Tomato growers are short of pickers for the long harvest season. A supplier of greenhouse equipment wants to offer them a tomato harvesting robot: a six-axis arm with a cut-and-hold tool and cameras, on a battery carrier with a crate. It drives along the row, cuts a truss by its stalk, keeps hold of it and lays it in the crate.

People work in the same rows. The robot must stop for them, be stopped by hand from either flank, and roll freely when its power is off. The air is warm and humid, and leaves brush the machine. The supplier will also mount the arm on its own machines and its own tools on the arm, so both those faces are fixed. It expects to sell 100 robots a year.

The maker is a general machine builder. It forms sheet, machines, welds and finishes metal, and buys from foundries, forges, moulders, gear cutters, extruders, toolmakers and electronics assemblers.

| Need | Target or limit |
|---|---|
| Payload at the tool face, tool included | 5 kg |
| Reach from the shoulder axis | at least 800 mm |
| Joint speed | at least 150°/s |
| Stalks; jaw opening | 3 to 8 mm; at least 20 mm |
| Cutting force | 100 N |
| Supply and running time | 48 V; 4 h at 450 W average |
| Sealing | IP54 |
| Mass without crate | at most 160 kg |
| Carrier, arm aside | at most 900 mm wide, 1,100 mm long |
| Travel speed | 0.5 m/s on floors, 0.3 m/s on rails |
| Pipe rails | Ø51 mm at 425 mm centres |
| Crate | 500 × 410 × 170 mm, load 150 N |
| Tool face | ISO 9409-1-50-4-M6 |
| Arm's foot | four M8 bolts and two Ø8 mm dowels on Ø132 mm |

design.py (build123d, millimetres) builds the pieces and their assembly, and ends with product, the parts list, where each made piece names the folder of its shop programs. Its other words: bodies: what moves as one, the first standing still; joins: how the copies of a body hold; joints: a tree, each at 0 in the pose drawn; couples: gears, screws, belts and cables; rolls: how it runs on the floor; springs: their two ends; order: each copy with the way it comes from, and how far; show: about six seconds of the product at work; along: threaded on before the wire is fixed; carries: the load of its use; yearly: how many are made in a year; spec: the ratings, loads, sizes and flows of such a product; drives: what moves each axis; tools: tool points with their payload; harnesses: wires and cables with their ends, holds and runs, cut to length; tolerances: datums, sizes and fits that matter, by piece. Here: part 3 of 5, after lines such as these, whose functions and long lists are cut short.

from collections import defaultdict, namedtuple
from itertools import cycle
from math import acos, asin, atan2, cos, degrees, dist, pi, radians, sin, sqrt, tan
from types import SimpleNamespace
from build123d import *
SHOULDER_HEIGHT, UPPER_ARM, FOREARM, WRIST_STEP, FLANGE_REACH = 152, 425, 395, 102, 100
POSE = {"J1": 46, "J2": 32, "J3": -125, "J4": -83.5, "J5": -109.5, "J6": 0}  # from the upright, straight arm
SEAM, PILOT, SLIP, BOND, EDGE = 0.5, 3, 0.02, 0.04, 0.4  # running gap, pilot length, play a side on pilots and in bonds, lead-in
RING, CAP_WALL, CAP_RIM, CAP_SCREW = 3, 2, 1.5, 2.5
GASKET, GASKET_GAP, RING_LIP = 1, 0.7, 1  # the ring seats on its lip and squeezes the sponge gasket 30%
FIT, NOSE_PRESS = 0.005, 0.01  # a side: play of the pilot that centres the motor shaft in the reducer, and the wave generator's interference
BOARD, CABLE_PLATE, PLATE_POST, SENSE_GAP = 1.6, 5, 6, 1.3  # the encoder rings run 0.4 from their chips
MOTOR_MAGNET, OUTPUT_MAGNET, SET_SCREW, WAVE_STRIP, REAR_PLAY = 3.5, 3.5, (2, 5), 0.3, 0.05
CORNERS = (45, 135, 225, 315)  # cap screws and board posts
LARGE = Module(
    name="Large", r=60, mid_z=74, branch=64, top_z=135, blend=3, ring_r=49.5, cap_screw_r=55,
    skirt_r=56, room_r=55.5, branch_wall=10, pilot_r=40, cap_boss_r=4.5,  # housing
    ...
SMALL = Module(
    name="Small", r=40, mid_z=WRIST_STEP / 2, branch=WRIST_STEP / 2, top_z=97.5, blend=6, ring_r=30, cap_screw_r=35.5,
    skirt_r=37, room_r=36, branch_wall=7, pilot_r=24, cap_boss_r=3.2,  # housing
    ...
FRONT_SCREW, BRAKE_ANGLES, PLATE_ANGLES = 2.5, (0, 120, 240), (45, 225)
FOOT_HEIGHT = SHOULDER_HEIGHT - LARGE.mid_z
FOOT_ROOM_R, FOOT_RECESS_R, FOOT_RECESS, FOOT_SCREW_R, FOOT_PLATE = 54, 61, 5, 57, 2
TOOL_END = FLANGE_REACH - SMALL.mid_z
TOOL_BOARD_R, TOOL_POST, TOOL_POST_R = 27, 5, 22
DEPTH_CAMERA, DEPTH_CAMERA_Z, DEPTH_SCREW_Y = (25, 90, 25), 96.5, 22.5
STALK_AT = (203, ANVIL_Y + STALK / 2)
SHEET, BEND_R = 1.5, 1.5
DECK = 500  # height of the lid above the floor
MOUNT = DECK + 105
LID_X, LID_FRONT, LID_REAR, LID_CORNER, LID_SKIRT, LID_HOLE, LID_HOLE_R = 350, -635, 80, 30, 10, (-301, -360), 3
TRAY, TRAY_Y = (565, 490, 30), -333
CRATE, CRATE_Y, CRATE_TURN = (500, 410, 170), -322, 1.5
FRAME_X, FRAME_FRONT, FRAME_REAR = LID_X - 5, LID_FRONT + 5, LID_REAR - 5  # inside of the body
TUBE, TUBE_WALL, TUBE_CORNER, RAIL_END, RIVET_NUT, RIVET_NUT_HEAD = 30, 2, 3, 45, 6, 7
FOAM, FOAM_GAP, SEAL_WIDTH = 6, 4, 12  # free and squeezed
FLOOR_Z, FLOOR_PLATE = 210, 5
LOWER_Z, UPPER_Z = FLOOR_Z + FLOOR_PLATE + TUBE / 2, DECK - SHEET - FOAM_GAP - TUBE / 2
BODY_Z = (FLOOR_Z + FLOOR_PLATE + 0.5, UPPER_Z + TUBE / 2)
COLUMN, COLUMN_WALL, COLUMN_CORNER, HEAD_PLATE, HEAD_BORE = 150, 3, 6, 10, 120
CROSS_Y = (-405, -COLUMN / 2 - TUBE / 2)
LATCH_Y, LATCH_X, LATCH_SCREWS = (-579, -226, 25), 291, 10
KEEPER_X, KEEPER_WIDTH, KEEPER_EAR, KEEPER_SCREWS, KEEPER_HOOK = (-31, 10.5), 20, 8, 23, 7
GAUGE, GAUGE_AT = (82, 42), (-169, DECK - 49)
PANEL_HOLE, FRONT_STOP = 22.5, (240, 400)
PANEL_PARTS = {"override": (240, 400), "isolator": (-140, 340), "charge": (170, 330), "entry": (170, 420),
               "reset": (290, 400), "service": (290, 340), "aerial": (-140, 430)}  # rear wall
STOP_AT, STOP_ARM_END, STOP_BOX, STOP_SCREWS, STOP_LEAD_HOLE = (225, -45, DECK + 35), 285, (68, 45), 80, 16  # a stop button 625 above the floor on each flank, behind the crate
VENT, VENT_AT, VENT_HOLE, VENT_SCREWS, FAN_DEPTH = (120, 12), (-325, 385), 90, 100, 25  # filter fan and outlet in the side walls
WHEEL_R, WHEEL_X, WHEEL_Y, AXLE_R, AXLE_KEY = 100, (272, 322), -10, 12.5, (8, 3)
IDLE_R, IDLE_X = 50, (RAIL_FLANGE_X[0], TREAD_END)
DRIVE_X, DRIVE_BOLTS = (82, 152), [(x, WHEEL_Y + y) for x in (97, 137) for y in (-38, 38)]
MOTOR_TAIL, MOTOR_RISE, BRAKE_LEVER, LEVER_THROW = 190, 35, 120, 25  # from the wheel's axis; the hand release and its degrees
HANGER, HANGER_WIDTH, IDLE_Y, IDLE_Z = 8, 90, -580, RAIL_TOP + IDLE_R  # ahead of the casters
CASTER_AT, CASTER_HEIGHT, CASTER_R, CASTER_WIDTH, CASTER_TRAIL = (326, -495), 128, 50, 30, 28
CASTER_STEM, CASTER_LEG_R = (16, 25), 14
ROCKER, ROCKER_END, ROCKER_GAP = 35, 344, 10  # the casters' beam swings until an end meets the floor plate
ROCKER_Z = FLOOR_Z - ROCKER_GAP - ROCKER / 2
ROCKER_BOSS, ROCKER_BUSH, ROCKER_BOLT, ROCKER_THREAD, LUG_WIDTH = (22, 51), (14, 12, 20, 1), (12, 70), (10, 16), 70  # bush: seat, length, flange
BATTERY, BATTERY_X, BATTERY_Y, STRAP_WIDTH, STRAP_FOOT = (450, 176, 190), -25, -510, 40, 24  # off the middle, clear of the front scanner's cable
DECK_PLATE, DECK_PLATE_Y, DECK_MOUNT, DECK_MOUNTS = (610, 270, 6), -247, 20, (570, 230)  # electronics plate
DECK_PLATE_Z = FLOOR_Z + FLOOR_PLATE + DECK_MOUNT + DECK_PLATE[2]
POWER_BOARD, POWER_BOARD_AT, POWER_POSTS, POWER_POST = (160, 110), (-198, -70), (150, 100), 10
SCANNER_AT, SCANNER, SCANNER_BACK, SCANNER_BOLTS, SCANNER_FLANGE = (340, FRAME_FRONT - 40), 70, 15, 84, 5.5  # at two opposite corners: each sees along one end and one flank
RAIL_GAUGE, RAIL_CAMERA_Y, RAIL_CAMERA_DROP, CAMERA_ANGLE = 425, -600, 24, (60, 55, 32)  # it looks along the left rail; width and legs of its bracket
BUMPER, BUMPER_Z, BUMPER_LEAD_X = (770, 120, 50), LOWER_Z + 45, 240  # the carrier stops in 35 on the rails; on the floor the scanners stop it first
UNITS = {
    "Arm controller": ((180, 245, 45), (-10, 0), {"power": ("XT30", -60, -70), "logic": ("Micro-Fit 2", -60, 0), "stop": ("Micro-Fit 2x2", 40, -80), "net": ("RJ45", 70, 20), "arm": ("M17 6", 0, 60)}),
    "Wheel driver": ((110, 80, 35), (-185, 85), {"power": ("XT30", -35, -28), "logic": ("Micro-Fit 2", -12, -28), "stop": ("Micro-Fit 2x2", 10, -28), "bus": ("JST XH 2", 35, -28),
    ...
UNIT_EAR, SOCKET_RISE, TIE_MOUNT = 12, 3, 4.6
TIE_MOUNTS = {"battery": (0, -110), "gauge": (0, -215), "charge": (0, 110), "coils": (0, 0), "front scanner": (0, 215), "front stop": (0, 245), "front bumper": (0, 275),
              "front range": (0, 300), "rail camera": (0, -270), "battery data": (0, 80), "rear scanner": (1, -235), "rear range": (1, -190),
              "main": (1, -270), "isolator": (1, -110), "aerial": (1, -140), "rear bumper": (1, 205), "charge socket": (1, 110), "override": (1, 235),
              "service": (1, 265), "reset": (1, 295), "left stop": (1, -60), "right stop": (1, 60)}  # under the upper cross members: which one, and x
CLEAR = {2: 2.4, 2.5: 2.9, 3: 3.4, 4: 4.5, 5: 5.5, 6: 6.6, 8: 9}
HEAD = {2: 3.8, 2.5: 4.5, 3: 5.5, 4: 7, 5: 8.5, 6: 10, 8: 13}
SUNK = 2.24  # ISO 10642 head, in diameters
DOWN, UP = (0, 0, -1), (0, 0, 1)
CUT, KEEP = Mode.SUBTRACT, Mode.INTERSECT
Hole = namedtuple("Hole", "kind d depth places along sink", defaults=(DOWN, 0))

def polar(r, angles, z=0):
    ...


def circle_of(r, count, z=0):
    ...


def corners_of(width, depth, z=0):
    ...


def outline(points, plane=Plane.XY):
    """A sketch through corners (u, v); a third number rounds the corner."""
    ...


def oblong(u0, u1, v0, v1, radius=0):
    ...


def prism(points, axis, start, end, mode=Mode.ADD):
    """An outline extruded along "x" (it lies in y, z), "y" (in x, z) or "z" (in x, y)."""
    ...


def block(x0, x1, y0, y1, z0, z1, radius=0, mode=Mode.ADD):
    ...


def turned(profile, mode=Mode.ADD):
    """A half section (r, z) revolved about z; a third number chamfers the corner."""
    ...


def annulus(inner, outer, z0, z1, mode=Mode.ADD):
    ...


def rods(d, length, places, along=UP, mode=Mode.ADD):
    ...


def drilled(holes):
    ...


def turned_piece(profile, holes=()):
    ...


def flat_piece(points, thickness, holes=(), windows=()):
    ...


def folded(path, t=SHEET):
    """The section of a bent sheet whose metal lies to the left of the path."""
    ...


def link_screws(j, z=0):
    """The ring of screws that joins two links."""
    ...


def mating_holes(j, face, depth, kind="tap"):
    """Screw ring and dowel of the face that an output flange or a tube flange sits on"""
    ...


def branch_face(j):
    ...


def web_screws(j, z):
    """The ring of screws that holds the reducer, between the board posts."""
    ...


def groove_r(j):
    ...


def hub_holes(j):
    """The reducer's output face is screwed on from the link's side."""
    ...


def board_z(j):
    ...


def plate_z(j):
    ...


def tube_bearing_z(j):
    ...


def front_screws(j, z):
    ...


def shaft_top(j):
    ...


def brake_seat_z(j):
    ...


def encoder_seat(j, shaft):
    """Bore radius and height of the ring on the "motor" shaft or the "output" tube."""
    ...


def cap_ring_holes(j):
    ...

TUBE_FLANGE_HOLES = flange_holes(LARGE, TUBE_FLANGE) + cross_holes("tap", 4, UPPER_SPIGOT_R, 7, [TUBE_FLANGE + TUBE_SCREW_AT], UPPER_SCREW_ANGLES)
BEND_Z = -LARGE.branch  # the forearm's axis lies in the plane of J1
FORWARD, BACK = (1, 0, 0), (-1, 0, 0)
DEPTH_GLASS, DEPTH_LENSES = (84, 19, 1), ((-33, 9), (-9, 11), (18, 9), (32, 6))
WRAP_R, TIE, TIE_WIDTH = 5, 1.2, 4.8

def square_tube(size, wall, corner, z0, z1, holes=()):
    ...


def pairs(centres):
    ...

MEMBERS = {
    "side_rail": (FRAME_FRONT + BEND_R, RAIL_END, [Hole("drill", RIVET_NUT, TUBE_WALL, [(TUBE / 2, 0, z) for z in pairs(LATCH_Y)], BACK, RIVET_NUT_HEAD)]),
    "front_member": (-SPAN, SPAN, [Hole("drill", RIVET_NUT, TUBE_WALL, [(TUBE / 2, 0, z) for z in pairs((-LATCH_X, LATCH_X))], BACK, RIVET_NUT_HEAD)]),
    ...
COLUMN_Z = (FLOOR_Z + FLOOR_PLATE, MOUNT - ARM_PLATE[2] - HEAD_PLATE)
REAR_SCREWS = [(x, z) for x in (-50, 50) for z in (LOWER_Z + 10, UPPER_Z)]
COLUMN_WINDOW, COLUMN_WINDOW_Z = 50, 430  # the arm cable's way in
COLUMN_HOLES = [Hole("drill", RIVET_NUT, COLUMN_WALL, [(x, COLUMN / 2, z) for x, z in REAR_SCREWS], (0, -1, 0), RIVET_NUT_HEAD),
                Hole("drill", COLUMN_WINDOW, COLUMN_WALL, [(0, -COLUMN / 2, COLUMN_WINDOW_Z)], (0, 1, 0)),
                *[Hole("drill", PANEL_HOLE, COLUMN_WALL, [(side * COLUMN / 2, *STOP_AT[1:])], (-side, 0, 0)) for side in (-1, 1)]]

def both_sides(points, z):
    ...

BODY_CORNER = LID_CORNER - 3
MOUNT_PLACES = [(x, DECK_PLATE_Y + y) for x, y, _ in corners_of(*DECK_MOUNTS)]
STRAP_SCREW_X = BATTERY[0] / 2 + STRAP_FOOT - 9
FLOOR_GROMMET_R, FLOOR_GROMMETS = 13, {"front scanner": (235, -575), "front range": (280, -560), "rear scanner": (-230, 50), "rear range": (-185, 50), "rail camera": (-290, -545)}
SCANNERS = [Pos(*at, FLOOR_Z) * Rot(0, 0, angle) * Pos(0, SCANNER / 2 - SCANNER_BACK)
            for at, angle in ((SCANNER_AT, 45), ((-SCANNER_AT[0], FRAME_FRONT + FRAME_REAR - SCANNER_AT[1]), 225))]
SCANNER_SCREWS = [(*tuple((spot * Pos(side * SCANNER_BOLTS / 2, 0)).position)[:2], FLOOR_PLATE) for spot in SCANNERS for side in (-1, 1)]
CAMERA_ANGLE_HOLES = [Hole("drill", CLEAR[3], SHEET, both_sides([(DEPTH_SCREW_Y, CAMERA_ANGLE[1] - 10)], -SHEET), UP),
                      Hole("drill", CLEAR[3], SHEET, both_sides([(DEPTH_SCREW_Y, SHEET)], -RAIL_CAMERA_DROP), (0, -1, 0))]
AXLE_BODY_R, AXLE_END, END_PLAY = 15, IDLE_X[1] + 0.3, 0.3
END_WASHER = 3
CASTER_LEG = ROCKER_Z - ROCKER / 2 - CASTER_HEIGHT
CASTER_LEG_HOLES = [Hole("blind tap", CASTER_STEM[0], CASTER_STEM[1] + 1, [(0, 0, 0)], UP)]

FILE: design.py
ROCKER_HOLES = [Hole("drill", ROCKER_BOSS[0] + 0.2, TUBE_WALL, [(0, side * ROCKER / 2, 0)], (0, -side, 0)) for side in (-1, 1)]
ROCKER_BOSS_HOLES = [Hole("ream", ROCKER_BUSH[0], ROCKER_BOSS[1], [(0, 0, ROCKER_BOSS[1] / 2)])]
LUG_OUTLINE = [(-LUG_WIDTH / 2, FLOOR_Z - ROCKER_Z), (-14, -18, 10), (14, -18, 10), (LUG_WIDTH / 2, FLOOR_Z - ROCKER_Z)]
LUG_HOLES = [Hole("drill", ROCKER_BOLT[0] + 0.1, HANGER, [(0, 0, HANGER)])]
LUG_FACE = ROCKER_BOSS[1] / 2 + ROCKER_BUSH[3] + END_PLAY
ROCKER_SWING = degrees(asin((FLOOR_Z - ROCKER_Z) / dist((0, 0), (ROCKER_END, ROCKER / 2))) - atan2(ROCKER / 2, ROCKER_END))


def make_rocker_beam():
    """It carries both casters on one pivot, so that the carrier stands on three points and both drive wheels keep their load."""
    return square_tube(ROCKER, TUBE_WALL, TUBE_CORNER, -ROCKER_END, ROCKER_END, ROCKER_HOLES)


def make_rocker_boss():
    return turned_piece(oblong(0, ROCKER_BOSS[0] / 2, -ROCKER_BOSS[1] / 2, ROCKER_BOSS[1] / 2), ROCKER_BOSS_HOLES)


def make_rocker_lug():
    return flat_piece(LUG_OUTLINE, HANGER, LUG_HOLES)


def make_rocker_bush():
    (seat, length, collar, lip), bore = ROCKER_BUSH, ROCKER_BOLT[0] / 2
    return turned_piece([(bore, lip - length), (seat / 2 + 0.01, lip - length, EDGE), (seat / 2 + 0.01, 0), (collar / 2, 0), (collar / 2, lip), (bore, lip, EDGE)])


def make_rocker_bolt():
    (d, length), (thread, tail) = ROCKER_BOLT, ROCKER_THREAD
    with BuildPart() as piece:
        turned([(0, -length - tail), (thread / 2, -length - tail, 1), (thread / 2, -length), (d / 2 - SLIP, -length, 0.3), (d / 2 - SLIP, 0), (9, 0), (9, 9, 0.8), (0, 9)])
        hex_socket(6, 9, 5)
    return piece.part


def make_caster_leg():
    return turned_piece(oblong(0, CASTER_LEG_R, 0, CASTER_LEG), CASTER_LEG_HOLES)


def make_caster_stem():
    d, length = CASTER_STEM
    with BuildPart() as piece:
        turned([(0, -24), (14, -24), (14, -21), (d / 2, -21), (d / 2, length, 1), (0, length)])
        hexagon(24, -7, 0)
    return piece.part


def make_caster_fork():
    axle_z, inside = CASTER_R - CASTER_HEIGHT, CASTER_WIDTH / 2 + 3
    with BuildPart() as piece:
        prism([(-22, -16), (CASTER_TRAIL - 12, axle_z - 12, 9), (CASTER_TRAIL + 14, axle_z - 12, 9), (22, -16)], "x", -inside - 3, inside + 3)
        block(-inside, inside, -100, 100, -CASTER_HEIGHT, -20.9, mode=CUT)
        annulus(0, 30, -20.9, -7.1)
        annulus(0, CASTER_STEM[0] / 2 + 0.05, -30, 0, CUT)
        rods(10, 2 * inside + 10, [(-inside - 5, CASTER_TRAIL, axle_z)], FORWARD)
    return piece.part


def make_caster_wheel():
    half = [(5.05, CASTER_WIDTH / 2 + 2.8), (12, CASTER_WIDTH / 2 + 2.8), (14, 6), (CASTER_R - 17, 6), (CASTER_R - 14, CASTER_WIDTH / 2), (CASTER_R, CASTER_WIDTH / 2, 3)]
    return turned_piece(half + [(r, -z, *c) for r, z, *c in half[::-1]])


WALL_X, WALL_FRONT, WALL_REAR = FRAME_X + SHEET, FRAME_FRONT - SHEET, FRAME_REAR + SHEET
BODY_SEAM_Y = 0  # the seam between body and rear panel
BODY_PATH = [(-WALL_X, BODY_SEAM_Y), (-WALL_X, WALL_FRONT), (WALL_X, WALL_FRONT), (WALL_X, BODY_SEAM_Y)]
REAR_PATH = [(WALL_X, BODY_SEAM_Y), (WALL_X, WALL_REAR - BODY_CORNER - 1), (WALL_X - BODY_CORNER - 1, WALL_REAR)]
REAR_PATH += [(-x, y) for x, y in REAR_PATH[::-1]]
GAUGE_NECK_Z, BUMPER_NECKS = GAUGE_AT[1] - 8, [(side * BUMPER_LEAD_X, BUMPER_Z) for side in (-1, 1)]


def side_wall_holes(centres):
    return [Hole("drill", CLEAR[4], SHEET, [(side * WALL_X, y, z) for y in pairs(centres) for z in (LOWER_Z, UPPER_Z)], (-side, 0, 0)) for side in (-1, 1)]


BODY_SCREW_HOLES = [*side_wall_holes(LATCH_Y[:2]), Hole("drill", CLEAR[4], SHEET, [(x, WALL_FRONT, z) for x in pairs((-LATCH_X, LATCH_X)) for z in (LOWER_Z, UPPER_Z)], (0, 1, 0))]
REAR_SCREW_HOLES = [*side_wall_holes(LATCH_Y[2:]), Hole("drill", CLEAR[4], SHEET, [(x, WALL_REAR, z) for x, z in REAR_SCREWS], (0, -1, 0))]
BODY_HOLES = [*BODY_SCREW_HOLES, Hole("drill", PANEL_HOLE, SHEET, [(x, WALL_FRONT, z) for x, z in ((GAUGE_AT[0], GAUGE_NECK_Z), FRONT_STOP, *BUMPER_NECKS)], (0, 1, 0)),
              *[Hole("drill", d, SHEET, [(side * WALL_X, VENT_AT[0] + u, VENT_AT[1] + v) for u, v, _ in spots], (-side, 0, 0))
                for side in (-1, 1) for d, spots in ((VENT_HOLE, [(0, 0, 0)]), (CLEAR[4], corners_of(VENT_SCREWS, VENT_SCREWS)))]]
REAR_HOLES = [*REAR_SCREW_HOLES, Hole("drill", PANEL_HOLE, SHEET, [(x, WALL_REAR, z) for x, z in (*PANEL_PARTS.values(), *BUMPER_NECKS)], (0, -1, 0))]


def wall_piece(path, holes):
    with BuildPart() as piece:
        prism(folded(path), "z", *BODY_Z)
        drilled(holes)
    return piece.part


def make_body():
    return wall_piece(BODY_PATH, BODY_HOLES)


def make_rear_panel():
    return wall_piece(REAR_PATH, REAR_HOLES)


def pan(floor, flanged, height, relief, ear, holes=()):
    """A sheet floor, counter-clockwise, with flanges bent up from the listed edges. The bends stop short by relief; the flanges reach on by ear."""
    outer = BEND_R + SHEET
    with BuildPart() as piece:
        prism(floor, "z", 0, SHEET)
        for k in flanged:
            a, b = Vector(floor[k]), Vector(floor[(k + 1) % len(floor)])
            way = (b - a).normalized()
            a, b = a + way * relief, b - way * relief
            section = Plane(b, x_dir=(way.Y, -way.X, 0), z_dir=-way)
            with BuildSketch(section):
                with Locations((0, outer)):
                    Circle(outer)
                    Circle(BEND_R, mode=CUT)
                Rectangle(outer, outer, align=Align.MIN, mode=KEEP)
            extrude(amount=(b - a).length)
            extrude(outline(oblong(BEND_R, outer, outer, height), section.offset(-ear)), (b - a).length + 2 * ear)
        drilled(holes)
    return piece.part


FOLD = BEND_R + SHEET
LID_NOTCH = COLUMN / 2 + 2
LID_FLOOR = [(LID_X - FOLD, LID_FRONT + FOLD), (LID_X - FOLD, LID_REAR - LID_CORNER - 1), (LID_X - LID_CORNER - 1, LID_REAR - FOLD), (LID_NOTCH + 1, LID_REAR - FOLD), (LID_NOTCH + 1, -LID_NOTCH)]
LID_FLOOR += [(-x, y) for x, y in LID_FLOOR[::-1]]
LID_PAN = (LID_FLOOR, (0, 1, 2, 6, 7, 8, 9), LID_SKIRT, 1.5, 1.8, [Hole("drill", 2 * LID_HOLE_R, SHEET, [(-LID_HOLE[0], LID_HOLE[1], SHEET)])])  # built face down
TRAY_PAN = (oblong(FOLD - TRAY[0] / 2, TRAY[0] / 2 - FOLD, FOLD - TRAY[1] / 2, TRAY[1] / 2 - FOLD), (0, 2, 1, 3), TRAY[2], 0, BEND_R - 0.2)


def make_lid():
    return pan(*LID_PAN)


def make_tray():
    return pan(*TRAY_PAN)


def lid_seal_outlines():
    """One closed frame of sponge in the lid: it lies on the walls' edges and the upper tubes, and hugs the column"""
    (side, front), (_, corner_y), (corner_x, rear) = LID_FLOOR[:3]
    hug, inner, bar = COLUMN / 2 - 1, side - SEAL_WIDTH, SEAL_WIDTH / 2
    mirrored = lambda points: [(-x, *rest) for x, *rest in points[::-1]]
    half = [*LID_FLOOR[:3], (hug, rear), (hug, -hug, COLUMN_CORNER)]
    bay = [(x, y, 3) for x, y in ((hug + 16, CROSS_Y[1] + bar), (inner, CROSS_Y[1] + bar), (inner, corner_y - 5), (corner_x - 5, rear - SEAL_WIDTH), (hug + 16, rear - SEAL_WIDTH))]
    windows = [oblong(-inner, inner, front + SEAL_WIDTH, CROSS_Y[0] - bar, 3), oblong(-inner, inner, CROSS_Y[0] + bar, CROSS_Y[1] - bar, 3), bay, mirrored(bay)]
    return half + mirrored(half), windows


def make_lid_seal():
    edge, windows = lid_seal_outlines()
    return flat_piece(edge, FOAM, windows=windows)


KEEPER_PATH = [(KEEPER_X[0] + KEEPER_EAR / 2, 0), (KEEPER_X[1], 0), (KEEPER_X[1], KEEPER_HOOK)]

KEEPER_HOLES = [Hole("drill", CLEAR[3], SHEET, [(KEEPER_PATH[0][0], side * KEEPER_SCREWS / 2, 0) for side in (-1, 1)], UP)]


def make_keeper():
    """x runs outward from the body's wall."""
    with BuildPart() as piece:
        prism(folded(KEEPER_PATH), "y", -KEEPER_WIDTH / 2, KEEPER_WIDTH / 2)
        with BuildSketch():
            with Locations(KEEPER_PATH[0]):
                SlotCenterToCenter(KEEPER_SCREWS, KEEPER_EAR, rotation=90)
        extrude(amount=SHEET)
        drilled(KEEPER_HOLES)
    return piece.part


def make_toggle_latch():
    """Base, lever and the bail behind the keeper's hook, shut past centre, as one solid"""
    screw_z, bail_x, bail_z, half = UPPER_Z - DECK, KEEPER_X[1] - 3.2, SHEET + 1.5, KEEPER_WIDTH / 2 + 4
    with BuildPart() as piece:
        prism(oblong(-10, 10, -70, screw_z + 4, 3), "x", 0, SHEET)
        prism([(SHEET, screw_z - 6), (11, screw_z - 6, 4), (11, -58, 10), (6, -84), (4, -84), (4, -68), (SHEET, -66)], "y", -8, 8)
        with BuildLine() as bail:
            FilletPolyline(*[(bail_x, y, z) for y, z in ((-7, -50), (-half, -50), (-half, bail_z), (half, bail_z), (half, -50), (7, -50))], radius=3)
        with BuildSketch(Plane((bail_x, -7, -50), z_dir=(0, -1, 0))):
            Circle(1.5)
        sweep(path=bail.line)
        for y in (-10, 8):  # the cheeks of the lever's hinge
            prism([(SHEET, screw_z - 5), (12, screw_z - 5, 5), (12, screw_z - 17, 5), (SHEET, screw_z - 24)], "y", y, y + 2)
        rods(4, 23, [(6, -11.5, screw_z - 11)], (0, 1, 0))  # its rivet
        drilled([Hole("drill", CLEAR[4], SHEET, [(0, y, screw_z) for y in pairs([0])], FORWARD)])
    return piece.part


CRATE_WALL, CRATE_RIM, CRATE_RIB, CRATE_PANEL, CRATE_HOLE, CRATE_PITCH = 2.5, 14, 6, 92, 6, 12
CRATE_ROWS, CRATE_BELTS, CRATE_HANDLE = (48, 118), (86, 148), (15, 130)


def make_crate():
    x, y, top = CRATE[0] / 2 - CRATE_RIM, CRATE[1] / 2 - CRATE_RIM, CRATE[2]
    belt = lambda out, z0, z1: block(-x - out, x + out, -y - out, y + out, z0, z1, 8 + out)
    grid = lambda centres, count: [c + (k - (count - 1) / 2) * CRATE_PITCH for c in centres for k in range(count)]
    corner = 2 * CRATE_PANEL
    with BuildPart() as piece:
        for z in (11, 21, 31):  # corner ribs
            belt(CRATE_RIB, z, z + CRATE_WALL)
        belt(CRATE_RIM - 3, 157, 157 + CRATE_WALL)
        block(-corner, corner, -CRATE[1], CRATE[1], 0, top, mode=CUT)
        belt(0, 0, top)
        belt(CRATE_RIB, 0, 4)
        belt(CRATE_RIB - 2, CRATE_BELTS[0], CRATE_BELTS[0] + CRATE_WALL)
        belt(CRATE_RIM - 3, CRATE_BELTS[1], CRATE_BELTS[1] + CRATE_WALL)
        belt(CRATE_RIM, top - 5, top)
        reach, half = CRATE[0] / 2 + CRATE_HANDLE[0], CRATE_HANDLE[1] / 2
        handle = [(CRATE[0] / 2 - 1, -y + 10), (reach, -half, 30), (reach, half, 30), (CRATE[0] / 2 - 1, y - 10)]
        prism(handle + [(-u, -v, *radius) for u, v, *radius in handle], "z", top - 14, top)
        with Locations(*[(k * CRATE_PANEL, 0, top / 2) for k in range(-2, 3)]):
            Box(3, 2 * (y + CRATE_RIB - 0.5), top)
        with Locations(*[(0, k * CRATE_PANEL, top / 2) for k in (-1.5, -0.5, 0.5, 1.5)]):
            Box(2 * (x + CRATE_RIB - 0.5), 3, top)
        with Locations(*[(side * (corner + 24), 0, z) for side in (-1, 1) for z in (12, 22, top - 11)]):
            Box(3, 2 * (y + CRATE_RIB - 0.5), 20)
        block(CRATE_WALL - x, x - CRATE_WALL, CRATE_WALL - y, y - CRATE_WALL, 4, top, 6, CUT)
        with Locations(*[(side * (reach - 8), k * 41, top) for side in (-1, 1) for k in (-1, 0, 1)]):
            Box(8, 38, 22, mode=CUT)
        rows = grid(CRATE_ROWS, 4)
        rods(CRATE_HOLE, CRATE[1], [(u, -CRATE[1] / 2, z) for u in grid([k * CRATE_PANEL for k in (-1.5, -0.5, 0.5, 1.5)], 6) for z in rows], (0, 1, 0), CUT)
        rods(CRATE_HOLE, CRATE[0], [(-CRATE[0] / 2, v, z) for v in grid((-CRATE_PANEL, CRATE_PANEL), 6) for z in rows], FORWARD, CUT)
        with GridLocations(32, 32, 14, 11):
            Cylinder(4, 10, mode=CUT)
    return piece.part


BATTERY_SOCKETS = {"power": ("XT60", -125, 50), "charge": ("XT60", 175, 50), "gauge": ("JST XH 2", -85, -40), "data": ("JST XH 2", 115, 40)}
BATTERY_HANDLE, BATTERY_HANDLE_Y = (110, 30, 12), 60  # room for a hand, and the bar
SOCKET_SIZE = {"XT30": (11, 6), "XT60": (16, 9), "RJ45": (14, 14), "M12": (15, 15), "M17": (19, 19), "SMA": (8, 8), "JST": (13, 6), "Micro-Fit": (10, 8), "USB-A": (14, 7)}


def top_sockets(sockets, top):
    for plug, x, y in sockets.values():
        w, d = (size / 2 for size in SOCKET_SIZE[plug.split()[0]])
        block(x - w - 1, x + w + 1, y - d - 1, y + d + 1, top - 1, top + SOCKET_RISE, 1)
        block(x - w, x + w, y - d, y + d, top + 1, top + SOCKET_RISE, mode=CUT)


def make_battery():
    (width, height, bar), top = BATTERY_HANDLE, BATTERY[2]
    handle = [(width / 2, top + height, 6), (width / 2, top), (width / 2 + bar, top), (width / 2 + bar, top + height + bar, 6 + bar)]
    with BuildPart() as piece:
        Box(*BATTERY, align=(Align.CENTER, Align.CENTER, Align.MIN))
        fillet(piece.edges(), 4)
        top_sockets(BATTERY_SOCKETS, BATTERY[2])
        for y in (-BATTERY_HANDLE_Y, BATTERY_HANDLE_Y):
            prism(handle + [(-x, *rest) for x, *rest in handle[::-1]], "y", y - bar / 2, y + bar / 2)
    return piece.part


STRAP_PATH = [(-BATTERY[0] / 2 - STRAP_FOOT, 0), (-BATTERY[0] / 2 - 1, 0), (-BATTERY[0] / 2 - 1, BATTERY[2] + FOAM_GAP)]
STRAP_PATH += [(-x, z) for x, z in STRAP_PATH[::-1]]
STRAP_HOLES = [Hole("drill", CLEAR[5], SHEET, both_sides([(STRAP_SCREW_X, 0)], 0), UP)]


def make_battery_strap():
    with BuildPart() as piece:
        prism(folded(STRAP_PATH), "y", -STRAP_WIDTH / 2, STRAP_WIDTH / 2)
        drilled(STRAP_HOLES)
    return piece.part


def make_battery_pad():
    return flat_piece(oblong(10 - BATTERY[0] / 2, BATTERY[0] / 2 - 10, -STRAP_WIDTH / 2, STRAP_WIDTH / 2, 2), FOAM)


def unit_screws(name, z):
    width, depth, _ = UNITS[name][0]
    return [(side * (width + UNIT_EAR) / 2, side * (depth / 2 - 10), z) for side in (-1, 1)]


def make_unit(name):
    """A boxed electronic unit on a mounting flange."""
    (width, depth, height), _, sockets = UNITS[name]
    with BuildPart() as piece:
        block(-width / 2, width / 2, -depth / 2, depth / 2, 0, height, 3)
        chamfer(piece.edges().group_by(Axis.Z)[-1], 1)
        block(-width / 2 - UNIT_EAR, width / 2 + UNIT_EAR, -depth / 2, depth / 2, 0, 2, 3)
        top_sockets(sockets, height)
        drilled([Hole("drill", CLEAR[4], 2, unit_screws(name, 2))])
    return piece.part


DECK_PLATE_OUTLINE = oblong(-DECK_PLATE[0] / 2, DECK_PLATE[0] / 2, -DECK_PLATE[1] / 2, DECK_PLATE[1] / 2, 6)
DECK_MOUNT_HOLES = [Hole("drill", CLEAR[5], DECK_PLATE[2], corners_of(*DECK_MOUNTS, DECK_PLATE[2]))]
DECK_PLATE_HOLES = [Hole("tap", 4, DECK_PLATE[2], [(at[0] + x, at[1] + y, z) for name, (_, at, _) in UNITS.items() for x, y, z in unit_screws(name, DECK_PLATE[2])]),
                    Hole("tap", 3, DECK_PLATE[2], [(POWER_BOARD_AT[0] + x, POWER_BOARD_AT[1] + y, z) for x, y, z in corners_of(*POWER_POSTS, DECK_PLATE[2])])]


def make_electronics_plate():
    return flat_piece(DECK_PLATE_OUTLINE, DECK_PLATE[2], DECK_MOUNT_HOLES + DECK_PLATE_HOLES)


def make_power_board():
    return flat_piece(oblong(-POWER_BOARD[0] / 2, POWER_BOARD[0] / 2, -POWER_BOARD[1] / 2, POWER_BOARD[1] / 2, 3), BOARD, [Hole("drill", 3.2, BOARD, corners_of(*POWER_POSTS, BOARD))])


# Panel parts: an M22 neck runs from z = 0 down through the wall, where a nut holds it
NECK = 14
PANEL_HEADS = {
    "Stop button": [(15, 0), (15, 10), (9, 10), (9, 18), (20, 18), (20, 30, 4), (0, 30)],
    "Isolator": [(22, 0), (22, 10, 2), (12, 10), (10, 28, 2), (0, 28)],
    "Reset button": [(14, 0), (14, 8, 1), (11, 8), (11, 7), (0, 7)],
    "Override switch": [(14, 0), (14, 8, 1), (10, 8), (10, 20, 1), (0, 20)],
    "Charge socket": [(15, 0), (15, 5), (16, 5), (16, 18, 2), (0, 18)],
    "Service socket": [(14, 0), (14, 4), (15, 4), (15, 20, 2), (0, 20)],
    "Arm socket": [(14, 0), (14, 3), (9.5, 3), (9.5, 10, EDGE), (0, 10)],
}


def make_panel_part(name):
    return turned_piece([(0, -NECK), (11, -NECK, 1), (11, 0), *PANEL_HEADS[name]])


STOP_BOX_HOLES = [Hole("tap", 22, 6, [(0, 0, STOP_BOX[1])]), Hole("drill", CLEAR[4], 3, both_sides([(STOP_SCREWS / 2, 0)], 3))]


def make_stop_box():
    """The wires leave through a nipple into the tube below."""
    half, height = STOP_BOX[0] / 2, STOP_BOX[1]
    with BuildPart() as piece:
        block(-half, half, -half, half, 0, height, 6)
        fillet(piece.edges().group_by(Axis.Z)[-1], 3)
        block(-STOP_SCREWS / 2 - 6, STOP_SCREWS / 2 + 6, -10, 10, 0, 3, 4)
        annulus(0, STOP_LEAD_HOLE / 2 - 0.2, -TUBE_WALL - 1, 0)
        block(3 - half, half - 3, 3 - half, half - 3, 3, height - 6, 3, CUT)
        annulus(0, STOP_LEAD_HOLE / 2 - 1.5, -TUBE_WALL - 1, 3, CUT)
        drilled(STOP_BOX_HOLES)
    return piece.part


def make_tube_plug():
    inner = TUBE / 2 - TUBE_WALL
    with BuildPart() as piece:
        block(-TUBE / 2, TUBE / 2, -TUBE / 2, TUBE / 2, 0, 4, TUBE_CORNER)
        block(-inner, inner, -inner, inner, -11, 0, TUBE_CORNER - TUBE_WALL)
        block(2 - inner, inner - 2, 2 - inner, inner - 2, -11, 0, mode=CUT)
    return piece.part


def make_aerial():
    """Its rod stands up behind the crate, past the lid."""
    with BuildPart() as piece:
        turned([(0, -NECK), (11, -NECK, 1), (11, 0), (14, 0), (14, 5), (7, 8), (7, 40, 2), (0, 40)])
        rods(10, 135, [(0, 0, 32)], (0, -1, 0))
        fillet(piece.edges().sort_by(Axis.Y)[0], 3)
    return piece.part


VENT_HOLES = [Hole("blind tap", 4, 8, corners_of(VENT_SCREWS, VENT_SCREWS), UP)]


def make_vent(depth):
    """A louvred filter on the wall's outside; its neck, or the fan, reaches in by depth."""
    size, height = VENT
    with BuildPart() as piece:
        block(-size / 2, size / 2, -size / 2, size / 2, 0, height, 6)
        annulus(0, VENT_HOLE / 2 - 0.5, -depth, 0)
        annulus(16, VENT_HOLE / 2 - 5, -depth, height - 4, CUT)
        with Locations((0, 0, height)), GridLocations(10, 0, 9, 1):
            Box(6, VENT_HOLE - 4, 8.4, mode=CUT)
        drilled(VENT_HOLES)
    return piece.part


def make_cable_entry():
    return turned_piece([(WRAP_R, -NECK, 1), (11, -NECK, 1), (11, 0), (14, 0), (14, 4), (11, 4), (9, 14, 1), (WRAP_R, 14, 1)])


def make_battery_gauge():
    lift = GAUGE_AT[1] - GAUGE_NECK_Z
    with BuildPart() as piece:
        block(-GAUGE[0] / 2, GAUGE[0] / 2, lift - GAUGE[1] / 2, lift + GAUGE[1] / 2, 0, 4, 1.5)
        block(4 - GAUGE[0] / 2, GAUGE[0] / 2 - 4, lift + 4 - GAUGE[1] / 2, lift + GAUGE[1] / 2 - 4, 3.5, 4, mode=CUT)
        annulus(0, 11, -NECK, 0)
    return piece.part


def make_bumper():
    length, depth, height = BUMPER
    with BuildPart() as piece:
        prism([(-height / 2, 0), (height / 2, 0), (height / 2, depth, 20), (-height / 2, depth, 20)], "x", -length / 2, length / 2)
        rods(22, NECK, both_sides([(BUMPER_LEAD_X, 0)], 0), DOWN)
    return piece.part


def make_scanner():
    """It hangs under a corner of the floor plate, outside the running gear, and sees 275 degrees about -y."""
    with BuildPart() as piece:
        block(-SCANNER_BOLTS / 2 - 7, SCANNER_BOLTS / 2 + 7, -10, 10, -SCANNER_FLANGE, 0, 4)
        block(-SCANNER / 2, SCANNER / 2, SCANNER_BACK - SCANNER, SCANNER_BACK, -42, -8, 20)
        block(-25, 25, -10, 10, -8, 0)
        with Locations((0, SCANNER_BACK - SCANNER / 2, -42)):
            Cone(25, 31, 35, align=(Align.CENTER, Align.CENTER, Align.MAX))
        drilled([Hole("drill", CLEAR[4], SCANNER_FLANGE, both_sides([(SCANNER_BOLTS / 2, 0)], 0))])
    return piece.part


def make_tie_mount():
    """The cable lies along y, and the tie passes under the bridge."""
    with BuildPart() as piece:
        block(-9.5, 9.5, -9.5, 9.5, 0, 1.2, 1.5)
        block(-2.5, 2.5, -4.5, 4.5, 0, TIE_MOUNT, 0.5)
        block(-3, 3, -3, 3, 1.2, TIE_MOUNT - 1.2, mode=CUT)
    return piece.part


def make_saddle_mount(j):
    """A four-way tie mount whose base follows a joint's barrel, which lies along y."""
    with BuildPart() as piece:
        block(-9.5, 9.5, -9.5, 9.5, -2, 1.2, 1.5)
        block(-4.5, 4.5, -4.5, 4.5, 0, TIE_MOUNT, 0.5)
        for x, y in ((5, 3), (3, 5)):
            block(-x, x, -y, y, 1.2, TIE_MOUNT - 1.2, mode=CUT)
        rods(2 * j.r, 20, [(0, -10, -j.r)], (0, 1, 0), CUT)
    return piece.part


RUBBER_MOUNT_HOLES = [Hole("blind tap", 5, 8.5, [(0, 0, DECK_MOUNT)])]


def make_rubber_mount():
    return turned_piece([(0, -8), (2.5, -8, EDGE), (2.5, 0), (8, 0), (8, DECK_MOUNT), (0, DECK_MOUNT)], RUBBER_MOUNT_HOLES)


# ---------------------------------------------------------------- Standard parts


def hexagon(across, z0, z1, mode=Mode.ADD):
    prism([p[:2] for p in circle_of(across / sqrt(3), 6)], "z", z0, z1, mode)


def hex_socket(across, top, depth):
    hexagon(across, top - depth, top, CUT)


SCREW_STANDARD = {"Cap": "ISO4762", "Sunk": "ISO10642", "Button": "ISO7380"}  # all go in with medium threadlocker, or into a lock nut


def make_screw(kind, d, length):
    head, top = {"Cap": ([(d / 2, 0), (HEAD[d] / 2, 0), (HEAD[d] / 2, d, d / 12), (0, d)], d),
                 "Sunk": ([(d / 2, (1 - SUNK) * d / 2), (SUNK * d / 2, 0), (0, 0)], 0),
                 "Button": ([(d / 2, 0), (0.95 * d, 0), (0.95 * d, 0.1 * d), (0.75 * d, 0.35 * d), (0.4 * d, 0.55 * d), (0, 0.55 * d)], 0.55 * d)}[kind]
    with BuildPart() as piece:
        turned([(0, -length), (d / 2, -length, d / 10), *head])
        hex_socket((0.8 if kind == "Cap" else 0.62) * d, top, 0.45 * d)
    return piece.part


def make_set_screw():
    d, length = SET_SCREW
    with BuildPart() as piece:
        turned([(0, -length), (d / 2, -length, d / 8), (d / 2, 0), (0, 0)])
        hex_socket(0.45 * d, 0, 0.6 * d)
    return piece.part


def make_dowel(d, length):
    return turned_piece([(0, 0), (d / 2, 0, d / 10), (d / 2, length, d / 10), (0, length)])


POSTS = [*[(j.post, j.post_length, 8) for j in (LARGE, SMALL)], *[(j.post, PLATE_POST, 6) for j in (LARGE, SMALL)], (2.5, TOOL_POST, 5), (3, POWER_POST, 6)]  # thread, length, stud


def post_holes(d, length):
    return [Hole("tap", d, min(length - 0.5, 9), [(0, 0, length)])]


def make_post(d, length, stud):
    with BuildPart() as piece:
        hexagon(d + 2, 0, length)
        turned([(0, -stud), (d / 2, -stud, d / 10), (d / 2, 0), (0, 0)])
        drilled(post_holes(d, length))
    return piece.part


def make_nut(d, across, height):
    with BuildPart() as piece:
        hexagon(across, 0, height)
        annulus(0, d / 2, 0, height, CUT)
    return piece.part


def make_lock_nut():
    with BuildPart() as piece:
        add(make_nut(ROCKER_THREAD[0], 16, 8.4))
        turned([(ROCKER_THREAD[0] / 2, 8.4), (7.5, 8.4), (7.5, 11.4, 1), (ROCKER_THREAD[0] / 2, 11.4)])
    return piece.part


RIVET_NUT_HOLES = [Hole("drill", CLEAR[4], 3.5, [(0, 0, 0)]), Hole("tap", 4, 5.5, [(0, 0, -3.5)])]


def make_rivet_nut():
    return turned_piece([(0, -9), (RIVET_NUT / 2, -9, EDGE), (RIVET_NUT / 2, (RIVET_NUT - RIVET_NUT_HEAD) / 2), (RIVET_NUT_HEAD / 2, 0), (0, 0)], RIVET_NUT_HOLES)


CLINCH_HOLE = 4.2


def make_clinch_nut():
    return turned_piece([(1.5, -0.9), (CLINCH_HOLE / 2, -0.9), (CLINCH_HOLE / 2, 0), (3.15, 0), (3.15, 1.5), (1.5, 1.5)])


def make_seam_seal(j):
    """Its foot grips the groove, and a thin greased lip trails on the housing's bore."""
    foot, lip, half = groove_r(j) - 0.1, j.skirt_r + 0.1, j.groove[0] / 2 - 0.1
    return turned_piece([(foot, -half), (foot + 0.6, -half), (foot + 0.6, 0.2), (lip - 0.4, -half), (lip, -half), (foot + 0.9, half), (foot, half)])


# ---------------------------------------------------------------- Places, bodies and order of assembly

places, bodies, joins, order, fasteners = defaultdict(list), defaultdict(list), [], [], {}
ORIGIN = Location()


def spin(angle):
    return Rot(0, 0, angle)


def point(frame, *local):
    return (frame * Pos(*local)).position


def way(frame, local=UP):
    return point(frame, *local) - frame.position


def place(name, body, *spots):
    """Enters copies of a piece, and gives their names."""
    names = [f"{name}-{len(places[name]) + k + 1}" for k in range(len(spots))]
    places[name] += spots
    bodies[body] += names
    return names


def put(steps, names, source=UP, travel=60, **more):
    steps.append({"put": names, **({} if "path" in more or "in_place" in more else {"from": source, "travel": travel}), **more})


def fit(steps, name, body, spots, source=UP, travel=60, join=None, **more):
    """Places copies, puts them in one step and joins them to a copy; gives the first one's name."""
    names = place(name, body, *(spots if isinstance(spots, list) else [spots]))
    put(steps, names, source, travel, **more)
    joins.extend([name, *join] for name in names if join)
    return names[0]


def group(name):
    """Opens a sub-assembly."""
    order.append({"group": name, "steps": []})
    return order[-1]["steps"]


def screws(steps, kind, d, length, body, frame, seats, out=UP, **more):
    name = f"{kind} screw M{d}x{length}"
    fasteners[name] = {"bought": f"{SCREW_STANDARD[kind]} M{d}x{length}", "finish": "blackened steel" if kind == "Cap" or (d, length) == (2, 6) else "zinc steel"}
    return fit(steps, name, body, [frame * Plane(seat, z_dir=out).location for seat in seats], way(frame, out), length + 2, **more)


def screws_in(steps, kind, d, length, body, frame, holes, lift=0):
    for hole in holes:
        screws(steps, kind, d, length, body, frame, [Vector(p) - Vector(hole.along) * lift for p in hole.places], tuple(-Vector(hole.along)))


def dowels(steps, d, length, body, frame, hole, into):
    name, out = f"Dowel {d}x{length}", -Vector(hole.along)
    fasteners[name] = {"bought": f"ISO2338 {d}x{length}"}
    return fit(steps, name, body, [frame * Plane(Vector(p) - out * hole.depth, z_dir=out).location for p in hole.places], way(frame, tuple(out)), length + 2, (into, "press"))


def face_dowel(steps, j, body, face, into):
    dowels(steps, j.dowel, 2 * j.dowel + 2, body, face, mating_holes(j, Plane.XY, 0)[1], into)


def branch_of(frame, j):
    return frame * branch_face(j).location


# Each joint has a housing frame and an output frame, which differ by the joint's angle.
FOOT = Pos(0, 0, MOUNT) * spin(90)
OUTPUT, HOUSING = {"J1": FOOT * Pos(0, 0, FOOT_HEIGHT)}, {}
HOUSING["J1"] = OUTPUT["J1"] * spin(POSE["J1"])
OUTPUT["J2"] = branch_of(HOUSING["J1"], LARGE)
HOUSING["J2"] = OUTPUT["J2"] * spin(180 + POSE["J2"])
HOUSING["J3"] = HOUSING["J2"] * Pos(UPPER_ARM, 0, 0) * spin(180)
OUTPUT["J3"] = HOUSING["J3"] * spin(180 + POSE["J3"])
HOUSING["J4"] = OUTPUT["J3"] * Pos(FOREARM, 0, BEND_Z + SMALL.mid_z) * Rot(0, 180, 0)
for inner, outer in (("J4", "J5"), ("J5", "J6")):
    OUTPUT[inner] = HOUSING[inner] * spin(180 + POSE[inner])
    HOUSING[outer] = OUTPUT[inner] * branch_face(SMALL).location.inverse()
OUTPUT["J6"] = HOUSING["J6"] * spin(180 + POSE["J6"])
TOOL = OUTPUT["J6"] * Pos(0, 0, -TOOL_END) * Rot(0, 90, 0)
TRUSS_PLACE = Pos(point(TOOL, *STALK_AT, 0))
LINKS = ["carrier", "shoulder", "upper arm", "forearm", "wrist 1", "wrist 2", "tool"]
# module, the housing's link, the output's link
AXES = {"J1": (LARGE, "shoulder", "carrier"), "J2": (LARGE, "upper arm", "shoulder"), "J3": (LARGE, "upper arm", "forearm"),
        "J4": (SMALL, "forearm", "wrist 1"), "J5": (SMALL, "wrist 1", "wrist 2"), "J6": (SMALL, "wrist 2", "tool")}
parts = defaultdict(dict)  # each joint's copies, by kind


def build_joint(steps, axis, mate):
    """A joint is built on the piece that its output drives. The bare reducer is screwed to it first: every link screw is then in view, under its slot in a ring that still turns freely."""
    (j, case, driven), rotor, mine = AXES[axis], f"{axis} rotor", parts[axis]
    frame, face, up = HOUSING[axis], OUTPUT[axis], way(HOUSING[axis])

    def part(kind, body, spot):
        mine[kind] = place(f"{j.name} {kind}", body, spot)[0]
        return mine[kind]

    def add_part(steps, kind, body, spot, join=None, source=up, travel=j.top_z, **more):
        put(steps, [part(kind, body, spot)], source, travel, **more)
        if join:
            joins.append([mine[kind], mine[join[0]], join[1]])

    def aside(name):
        steps.append({"group": f"{axis} {name}", "steps": []})
        put(steps, [f"@{axis} {name}"], up, j.top_z)
        return steps[-2]["steps"]

    def encoder(shaft, body, seat, play):
        ring, (bore, height) = aside(f"{shaft} encoder"), encoder_seat(j, shaft)
        add_part(ring, f"{shaft} encoder ring", body, seat)
        fit(ring, "Set screw", body, seat * Pos(bore - play + SET_SCREW[1], 0, height / 2) * across(1), way(seat, FORWARD), 14)

    at = lambda z: frame * Pos(0, 0, z)
    face_dowel(steps, j, driven, face, mate)
    gear = aside("reducer")
    add_part(gear, "output flange", driven, face)
    add_part(gear, "cable tube", driven, face, ("output flange", "press"))
    add_part(gear, "seam seal", driven, face * Pos(0, 0, j.flange_z / 2), in_place="opened")  # it is stretched over the rim
    screws(gear, "Cap", j.bolt, j.link_bolt_length, driven, face, link_screws(j, j.rim_z))  # they are tightened as soon as the reducer sits on the link
    put(gear, [part("flexspline", driven, face), part("circular spline", case, frame)], up, j.top_z)
    screws_in(gear, "Cap", j.hub_bolt, j.hub_bolt_length, driven, face, hub_holes(j)[1:])

    shaft = aside("shaft")
    add_part(shaft, "motor shaft", rotor, frame)
    add_part(shaft, "rotor", rotor, frame, ("motor shaft", "glue"), -up)
    outer_rings = []
    for z, source in zip(j.bearing_z, (-up, up)):
        put(shaft, [part("bearing inner ring", rotor, at(z)), part("bearing outer ring", case, at(z))], source)
        joins.append([mine["bearing inner ring"], mine["motor shaft"], "press"])
        outer_rings.append(mine["bearing outer ring"])
    shaft.append({"group": f"{axis} front", "steps": []})
    add_part(shaft[-1]["steps"], "front flange", case, frame)
    add_part(shaft[-1]["steps"], "shaft seal", case, at(j.gear_z - j.spigot), ("front flange", "press"), -up)
    put(shaft, [f"@{axis} front"], -up)
    add_part(shaft, "wave generator", rotor, frame, ("motor shaft", "press"), -up)
    add_part(shaft, "tube seal", rotor, at(j.spline_z - j.tube_seal[1]), ("wave generator", "press"), -up)
    screws(steps, "Cap", FRONT_SCREW, 8, case, frame, front_screws(j, j.gear_z + j.front_plate))

    shell = aside("housing")
    add_part(shell, "housing", case, frame)
    add_part(shell, "stator", case, frame, ("housing", "glue"), -up)
    screws(steps, "Cap", j.bolt, j.bolt_length, case, frame, web_screws(j, j.web_z + j.web))

    add_part(steps, "wave spring", case, at(j.bearing_z[1] + j.bearing[2]))
    add_part(steps, "rear flange", case, frame)
    mine["post"] = fit(steps, f"Post M{j.post}x{j.post_length}", case, [frame * Pos(p) for p in polar(j.post_r, CORNERS, j.sleeve_z + j.rear_rim)], up)
    put(steps, [part("brake", case, frame), part("brake disc", rotor, frame)], up)
    screws(steps, "Cap", j.brake_bolt, j.brake_bolt_length, case, frame, polar(j.brake_bolt_r, BRAKE_ANGLES, brake_seat_z(j)))
    encoder("motor", rotor, at(shaft_top(j) - MOTOR_MAGNET), SLIP)
    add_part(steps, "drive board", case, at(board_z(j)))
    fit(steps, f"Post M{j.post}x{PLATE_POST}", case, [frame * Pos(p) for p in polar(j.post_r, PLATE_ANGLES, board_z(j) + BOARD)], up)
    screws(steps, "Cap", j.post, 6, case, frame, polar(j.post_r, [a + 90 for a in PLATE_ANGLES], board_z(j) + BOARD))
    encoder("output", driven, face * Pos(0, 0, board_z(j) + BOARD + SENSE_GAP), FIT)
    put(steps, [part("tube bearing inner ring", driven, at(tube_bearing_z(j))), part("tube bearing outer ring", case, at(tube_bearing_z(j)))], up)
    joins.append([mine["tube bearing inner ring"], mine["cable tube"], "press"])
    add_part(steps, "cable plate", case, at(plate_z(j)) * spin(PLATE_ANGLES[0]))  # the bearing centres it before it is screwed down
    screws(steps, "Cap", j.post, 10, case, frame, polar(j.post_r, PLATE_ANGLES, plate_z(j) + CABLE_PLATE))
    add_part(steps, "eye grommet", case, at(plate_z(j) + CABLE_PLATE), ("cable plate", "snap"))
    return mine["housing"]


def close_joint(axis):
    (j, case, _), up = AXES[axis], way(HOUSING[axis])
    seat = HOUSING[axis] * Pos(0, 0, j.top_z + GASKET_GAP)
    fit(order, f"{j.name} cap gasket", case, seat * Pos(0, 0, -GASKET_GAP), up, 20)
    cap = group(f"{axis} cap")
    ring = fit(cap, f"{j.name} cap ring", case, seat)
    fit(cap, f"{j.name} cap", case, seat, -up, 20, (ring, "glue"))
    put(order, [f"@{axis} cap"], up, 20)
    screws_in(order, "Sunk", CAP_SCREW, 8, case, seat, cap_ring_holes(j))


def across(side):
    """Turns z toward one side of the carrier."""
    return Rot(0, side * 90, 0)


def on_wall(x, y, z):
    """z out of the rear or the front wall."""
    return Pos(x, y, z) * Rot(-90 if y > 0 else 90, 0, 0)


SIDES = {"right": 1, "left": -1}
CAMERA_ANGLE_PLACE = Pos(-RAIL_GAUGE / 2, RAIL_CAMERA_Y, FLOOR_Z)
RAIL_CAMERA = on_wall(-RAIL_GAUGE / 2, RAIL_CAMERA_Y, FLOOR_Z - RAIL_CAMERA_DROP)
PIVOT = Pos(0, CASTER_AT[1], ROCKER_Z)
STOP_BOXES = {name: Pos(SIDES[name] * STOP_AT[0], STOP_AT[1], STOP_AT[2] + TUBE / 2) for name in ("left", "right")}
BRAKE_LEVERS = {name: Plane((side * sum(DRIVE_X) / 2, WHEEL_Y - MOTOR_TAIL, WHEEL_R + MOTOR_RISE), x_dir=(side, 0, 0), z_dir=(0, -1, 0)).location for name, side in SIDES.items()}
VENTS = {name: Pos(side * WALL_X, *VENT_AT) * across(side) for name, side in (("Filter fan", -1), ("Outlet filter", 1))}
ELECTRONICS = Pos(0, DECK_PLATE_Y, DECK_PLATE_Z)
BATTERY_PLACE = Pos(BATTERY_X, BATTERY_Y, FLOOR_Z + FLOOR_PLATE)
LATCHES = [*[Pos(side * WALL_X, y, DECK) * spin(90 - side * 90) for side in (1, -1) for y in LATCH_Y], *[Pos(side * LATCH_X, WALL_FRONT, DECK) * spin(-90) for side in (1, -1)]]


def build_frame():
    """MIG welded in a jig."""
    floor = fit(order, "Floor plate", "carrier", Pos(0, 0, FLOOR_Z))
    column = fit(order, "Column", "carrier", ORIGIN, join=(floor, "weld"))
    front = FRAME_FRONT + TUBE / 2
    for z in (LOWER_Z, UPPER_Z):
        rails = place("Side rail", "carrier", *[Pos(side * (FRAME_X - TUBE / 2), 0, z) * Rot(-90, 0, 90 - side * 90) for side in (1, -1)])
        put(order, rails)
        members = place("Front member", "carrier", Pos(0, front, z) * across(1) * spin(-90)) + place("Cross member", "carrier", *[Pos(0, y, z) * across(1) for y in CROSS_Y])
        put(order, members)
        joins.extend([member, rail, "weld"] for member in members for rail in rails)
        joins.append([members[-1], column, "weld"])
        if z == LOWER_Z:
            joins.extend([tube, floor, "weld"] for tube in rails + members)
            posts = place("Frame post", "carrier", *[Pos(p) for p in both_sides([(FRAME_X - TUBE / 2, y) for y in (front, CROSS_Y[1])], 0)])
            put(order, posts)
        joins.extend([post, rails[k // 2], "weld"] for k, post in enumerate(posts))
    for side in (1, -1):
        fit(order, "Stop arm", "carrier", Plane((0, *STOP_AT[1:]), x_dir=UP, z_dir=(side, 0, 0)).location, (side, 0, 0), join=(column, "weld"))
    fit(order, "Head plate", "carrier", Pos(0, 0, COLUMN_Z[1]), join=(column, "weld"))
    idle = group("idle axle")
    axle = fit(idle, "Idle axle", "carrier", Pos(0, IDLE_Y, IDLE_Z) * across(1))
    for side in (1, -1):
        spot = Pos(side * (IDLE_X[0] - 25) - HANGER / 2, IDLE_Y, IDLE_Z) * Plane.YZ.location
        joins.append([fit(idle, "Axle hanger", "carrier", spot, (side, 0, 0), 160, (axle, "weld")), floor, "weld"])
    put(order, ["@idle axle"], DOWN)
    fit(order, "Rocker lug", "carrier", [PIVOT * spin(angle) * Plane.XZ.offset(LUG_FACE).location for angle in (0, 180)], DOWN, join=(floor, "weld"))
    for name, (hole, *_) in (("Side rail", MEMBERS["side_rail"][2]), ("Front member", MEMBERS["front_member"][2]), ("Column", COLUMN_HOLES), ("Stop arm", MEMBERS["stop_arm"][2])):
        for k, tube in enumerate(places[name], 1):
            nuts = [tube * Plane(p, z_dir=-Vector(hole.along)).location for p in hole.places]
            fit(order, "Rivet nut", "carrier", nuts, way(nuts[0]), 12, (f"{name}-{k}", "crimp"))


def build_rocker():
    rocker, ends = group("rocker"), [PIVOT * Rot(angle, 0, 0) for angle in (90, -90)]
    beam = fit(rocker, "Rocker beam", "rocker", PIVOT * across(1))
    boss = fit(rocker, "Rocker boss", "rocker", ends[0], way(ends[0]), join=(beam, "weld"))
    fit(rocker, "Caster leg", "rocker", [Pos(p) for p in both_sides([CASTER_AT], CASTER_HEIGHT)], DOWN, join=(beam, "weld"))
    for end in ends:
        fit(rocker, "Rocker bush", "rocker", end * Pos(0, 0, ROCKER_BOSS[1] / 2), way(end), 20, (boss, "press"))
    put(order, ["@rocker"], DOWN)
    fit(order, "Rocker bolt", "carrier", ends[1] * Pos(0, 0, LUG_FACE + HANGER), way(ends[1]), 100)
    fit(order, "Rocker nut", "carrier", ends[0] * Pos(0, 0, ROCKER_BOLT[1] - LUG_FACE - HANGER), way(ends[0]), 20)


def depth_camera(steps, body, spot):
    put(steps, place("Depth camera", body, spot) + place("Depth camera glass", body, spot * Pos(0, 0, DEPTH_CAMERA[0] - DEPTH_GLASS[2])), way(spot))

def build_running_gear():
    eye = group("rail camera")
    fit(eye, "Camera angle", "carrier", CAMERA_ANGLE_PLACE)
    depth_camera(eye, "carrier", RAIL_CAMERA)
    screws_in(eye, "Button", 3, 5, "carrier", CAMERA_ANGLE_PLACE, CAMERA_ANGLE_HOLES[1:])
    put(order, ["@rail camera"], (0, -1, 0), 100)
    screws_in(order, "Button", 3, 5, "carrier", CAMERA_ANGLE_PLACE, CAMERA_ANGLE_HOLES[:1])
    build_rocker()
    for name, side in SIDES.items():
        out, wheel, hub, idle = (side, 0, 0), f"{name} wheel", Pos(0, WHEEL_Y, WHEEL_R) * across(side), Pos(0, IDLE_Y, IDLE_Z) * across(side)
        put(order, place("Drive unit", "carrier", Pos(side * sum(DRIVE_X) / 2, WHEEL_Y, WHEEL_R)) + place("Drive shaft", wheel, hub)
            + place("Brake lever", f"{name} brake lever", BRAKE_LEVERS[name]), DOWN)
        screws(order, "Cap", 8, 16, "carrier", ORIGIN, [(side * x, y, FLOOR_Z + FLOOR_PLATE) for x, y in DRIVE_BOLTS])
        shod = group(f"{name} rail wheel")
        fit(shod, "Rail tyre", wheel, hub, out, 90, (fit(shod, "Rail wheel", wheel, hub), "glue"))
        put(order, [f"@{name} rail wheel"], out, 180)
        fit(order, "Floor wheel", wheel, hub, out)
        fit(order, "Idle wheel", f"{name} idle wheel", idle, out, 130)
        for body, end in ((wheel, hub * Pos(0, 0, WHEEL_X[1])), ("carrier", idle * Pos(0, 0, AXLE_END))):
            fit(order, "End washer", body, end, out)
            screws(order, "Cap", 8, 16, body, end, [(0, 0, END_WASHER)])
        caster = Pos(side * CASTER_AT[0], CASTER_AT[1], CASTER_HEIGHT)
        put(order, place("Caster stem", "rocker", caster) + place("Caster fork", f"{name} caster", caster)
            + place("Caster wheel", f"{name} caster wheel", caster * Pos(0, CASTER_TRAIL, CASTER_R - CASTER_HEIGHT) * across(1)), DOWN)
    fit(order, "Laser scanner", "carrier", SCANNERS, DOWN)
    screws(order, "Cap", 4, 10, "carrier", ORIGIN, [(x, y, FLOOR_Z - SCANNER_FLANGE) for x, y, _ in SCANNER_SCREWS], DOWN)
    fit(order, "Floor grommet", "carrier", [Pos(*at, FLOOR_Z) for at in FLOOR_GROMMETS.values()], DOWN, 20, ("Floor plate-1", "snap"))
    fit(order, "Column grommet", "carrier", on_wall(0, COLUMN_WALL - COLUMN / 2, COLUMN_WINDOW_Z), (0, -1, 0), join=("Column-1", "snap"))


def panel_nut(steps, spot, wall=SHEET):
    fit(steps, "Panel nut", "carrier", spot * Pos(0, 0, -wall) * Rot(180, 0, 0), path=[way(spot) * -50, (0, 0, 300)])


def panel_part(steps, name, spot, wall=SHEET):
    fit(steps, name, "carrier", spot, way(spot), 20)
    panel_nut(steps, spot, wall)


def build_body():
    fit(order, "Body", "carrier", ORIGIN, (0, -1, 0), 650)
    fit(order, "Rear panel", "carrier", ORIGIN, (0, 1, 0), 100)
    for hole in BODY_SCREW_HOLES + REAR_SCREW_HOLES:
        screws_in(order, "Button", 4, 12, "carrier", ORIGIN, [hole._replace(places=[p for p in hole.places if p[2] < UPPER_Z or p[1] == WALL_REAR])])
    for (x, z), name in zip(PANEL_PARTS.values(), ("Override switch", "Isolator", "Charge socket", "Cable entry", "Reset button", "Service socket", "Aerial")):
        panel_part(order, name, on_wall(x, WALL_REAR, z))
    for box in STOP_BOXES.values():
        fit(order, "Stop box", "carrier", box)
        screws_in(order, "Button", 4, 12, "carrier", box, STOP_BOX_HOLES[1:])
        fit(order, "Stop button", "carrier", box * Pos(0, 0, STOP_BOX[1]))
    for k, arm in enumerate(places["Stop arm"], 1):
        fit(order, "Tube plug", "carrier", arm * Pos(0, 0, STOP_ARM_END), way(arm), 20, (f"Stop arm-{k}", "press"))
    panel_part(order, "Battery gauge", on_wall(GAUGE_AT[0], WALL_FRONT, GAUGE_NECK_Z))
    panel_part(order, "Stop button", on_wall(FRONT_STOP[0], WALL_FRONT, FRONT_STOP[1]))
    for y in (WALL_FRONT, WALL_REAR):
        fit(order, "Bumper", "carrier", on_wall(0, y, BUMPER_Z), way(on_wall(0, y, 0)))
        for x, z in BUMPER_NECKS:
            panel_nut(order, on_wall(x, y, z))
    for name, spot in VENTS.items():
        fit(order, name, "carrier", spot, way(spot))
        screws(order, "Button", 4, 8, "carrier", spot, corners_of(VENT_SCREWS, VENT_SCREWS, -SHEET), DOWN, path=[way(spot) * -60, (0, 0, 200)])


tie_mounts = {}


def tie_mount(steps, name, body, spot, on, *way_out):
    tie_mounts[name] = fit(steps, "Tie mount", body, spot, join=(on, "glue"), path=[way(spot) * 10, *way_out]), spot


def build_electrics():
    for name, (k, x) in TIE_MOUNTS.items():
        tie_mount(order, name, "carrier", Pos(x, CROSS_Y[k], UPPER_Z - TUBE / 2) * Rot(0, 180, 90 * (name in ("coils", "left stop", "right stop"))), f"Cross member-{3 + k}", (0, -40, 0), (0, 0, 200))
    fit(order, "Battery", "carrier", BATTERY_PLACE, UP, 300)
    clamp = group("strap")
    strap = fit(clamp, "Battery strap", "carrier", BATTERY_PLACE)
    fit(clamp, "Battery pad", "carrier", BATTERY_PLACE * Pos(0, 0, BATTERY[2] + FOAM_GAP - FOAM), DOWN, 200, (strap, "glue"))
    put(order, ["@strap"], UP, 300)
    screws(order, "Cap", 5, 8, "carrier", BATTERY_PLACE, both_sides([(STRAP_SCREW_X, 0)], SHEET))
    fit(order, "Rubber mount", "carrier", [Pos(x, y, FLOOR_Z + FLOOR_PLATE) for x, y in MOUNT_PLACES])
    tray = group("electronics")
    fit(tray, "Electronics plate", "carrier", ELECTRONICS * Pos(0, 0, -DECK_PLATE[2]))
    for name, (_, at, _) in UNITS.items():
        fit(tray, name, "carrier", ELECTRONICS * Pos(*at))
        screws(tray, "Button", 4, 8, "carrier", ELECTRONICS * Pos(*at), unit_screws(name, 2))
    board = ELECTRONICS * Pos(*POWER_BOARD_AT)
    fit(tray, f"Post M3x{POWER_POST}", "carrier", [board * Pos(p) for p in corners_of(*POWER_POSTS)])
    fit(tray, "Power board", "carrier", board * Pos(0, 0, POWER_POST))
    screws(tray, "Cap", 3, 6, "carrier", board, corners_of(*POWER_POSTS, POWER_POST + BOARD))
    put(order, ["@electronics"], UP, 300)
    screws(order, "Cap", 5, 12, "carrier", ELECTRONICS, corners_of(*DECK_MOUNTS))


ARM_SOCKET = FOOT * Pos(0, 0, FOOT_RECESS - FOOT_PLATE) * Rot(180, 0, 0)
UPPER_ENDS = [branch_of(HOUSING[axis], LARGE) for axis in ("J2", "J3")]
WRIST_END = branch_of(HOUSING["J4"], SMALL)


def tube_flange(steps, face, housing):
    face_dowel(steps, LARGE, "upper arm", face, housing)
    flange = fit(steps, "Tube flange", "upper arm", face, way(face))
    screws_in(steps, "Cap", LARGE.bolt, LARGE.bolt_length, "upper arm", face, TUBE_FLANGE_HOLES[:1])
    return flange
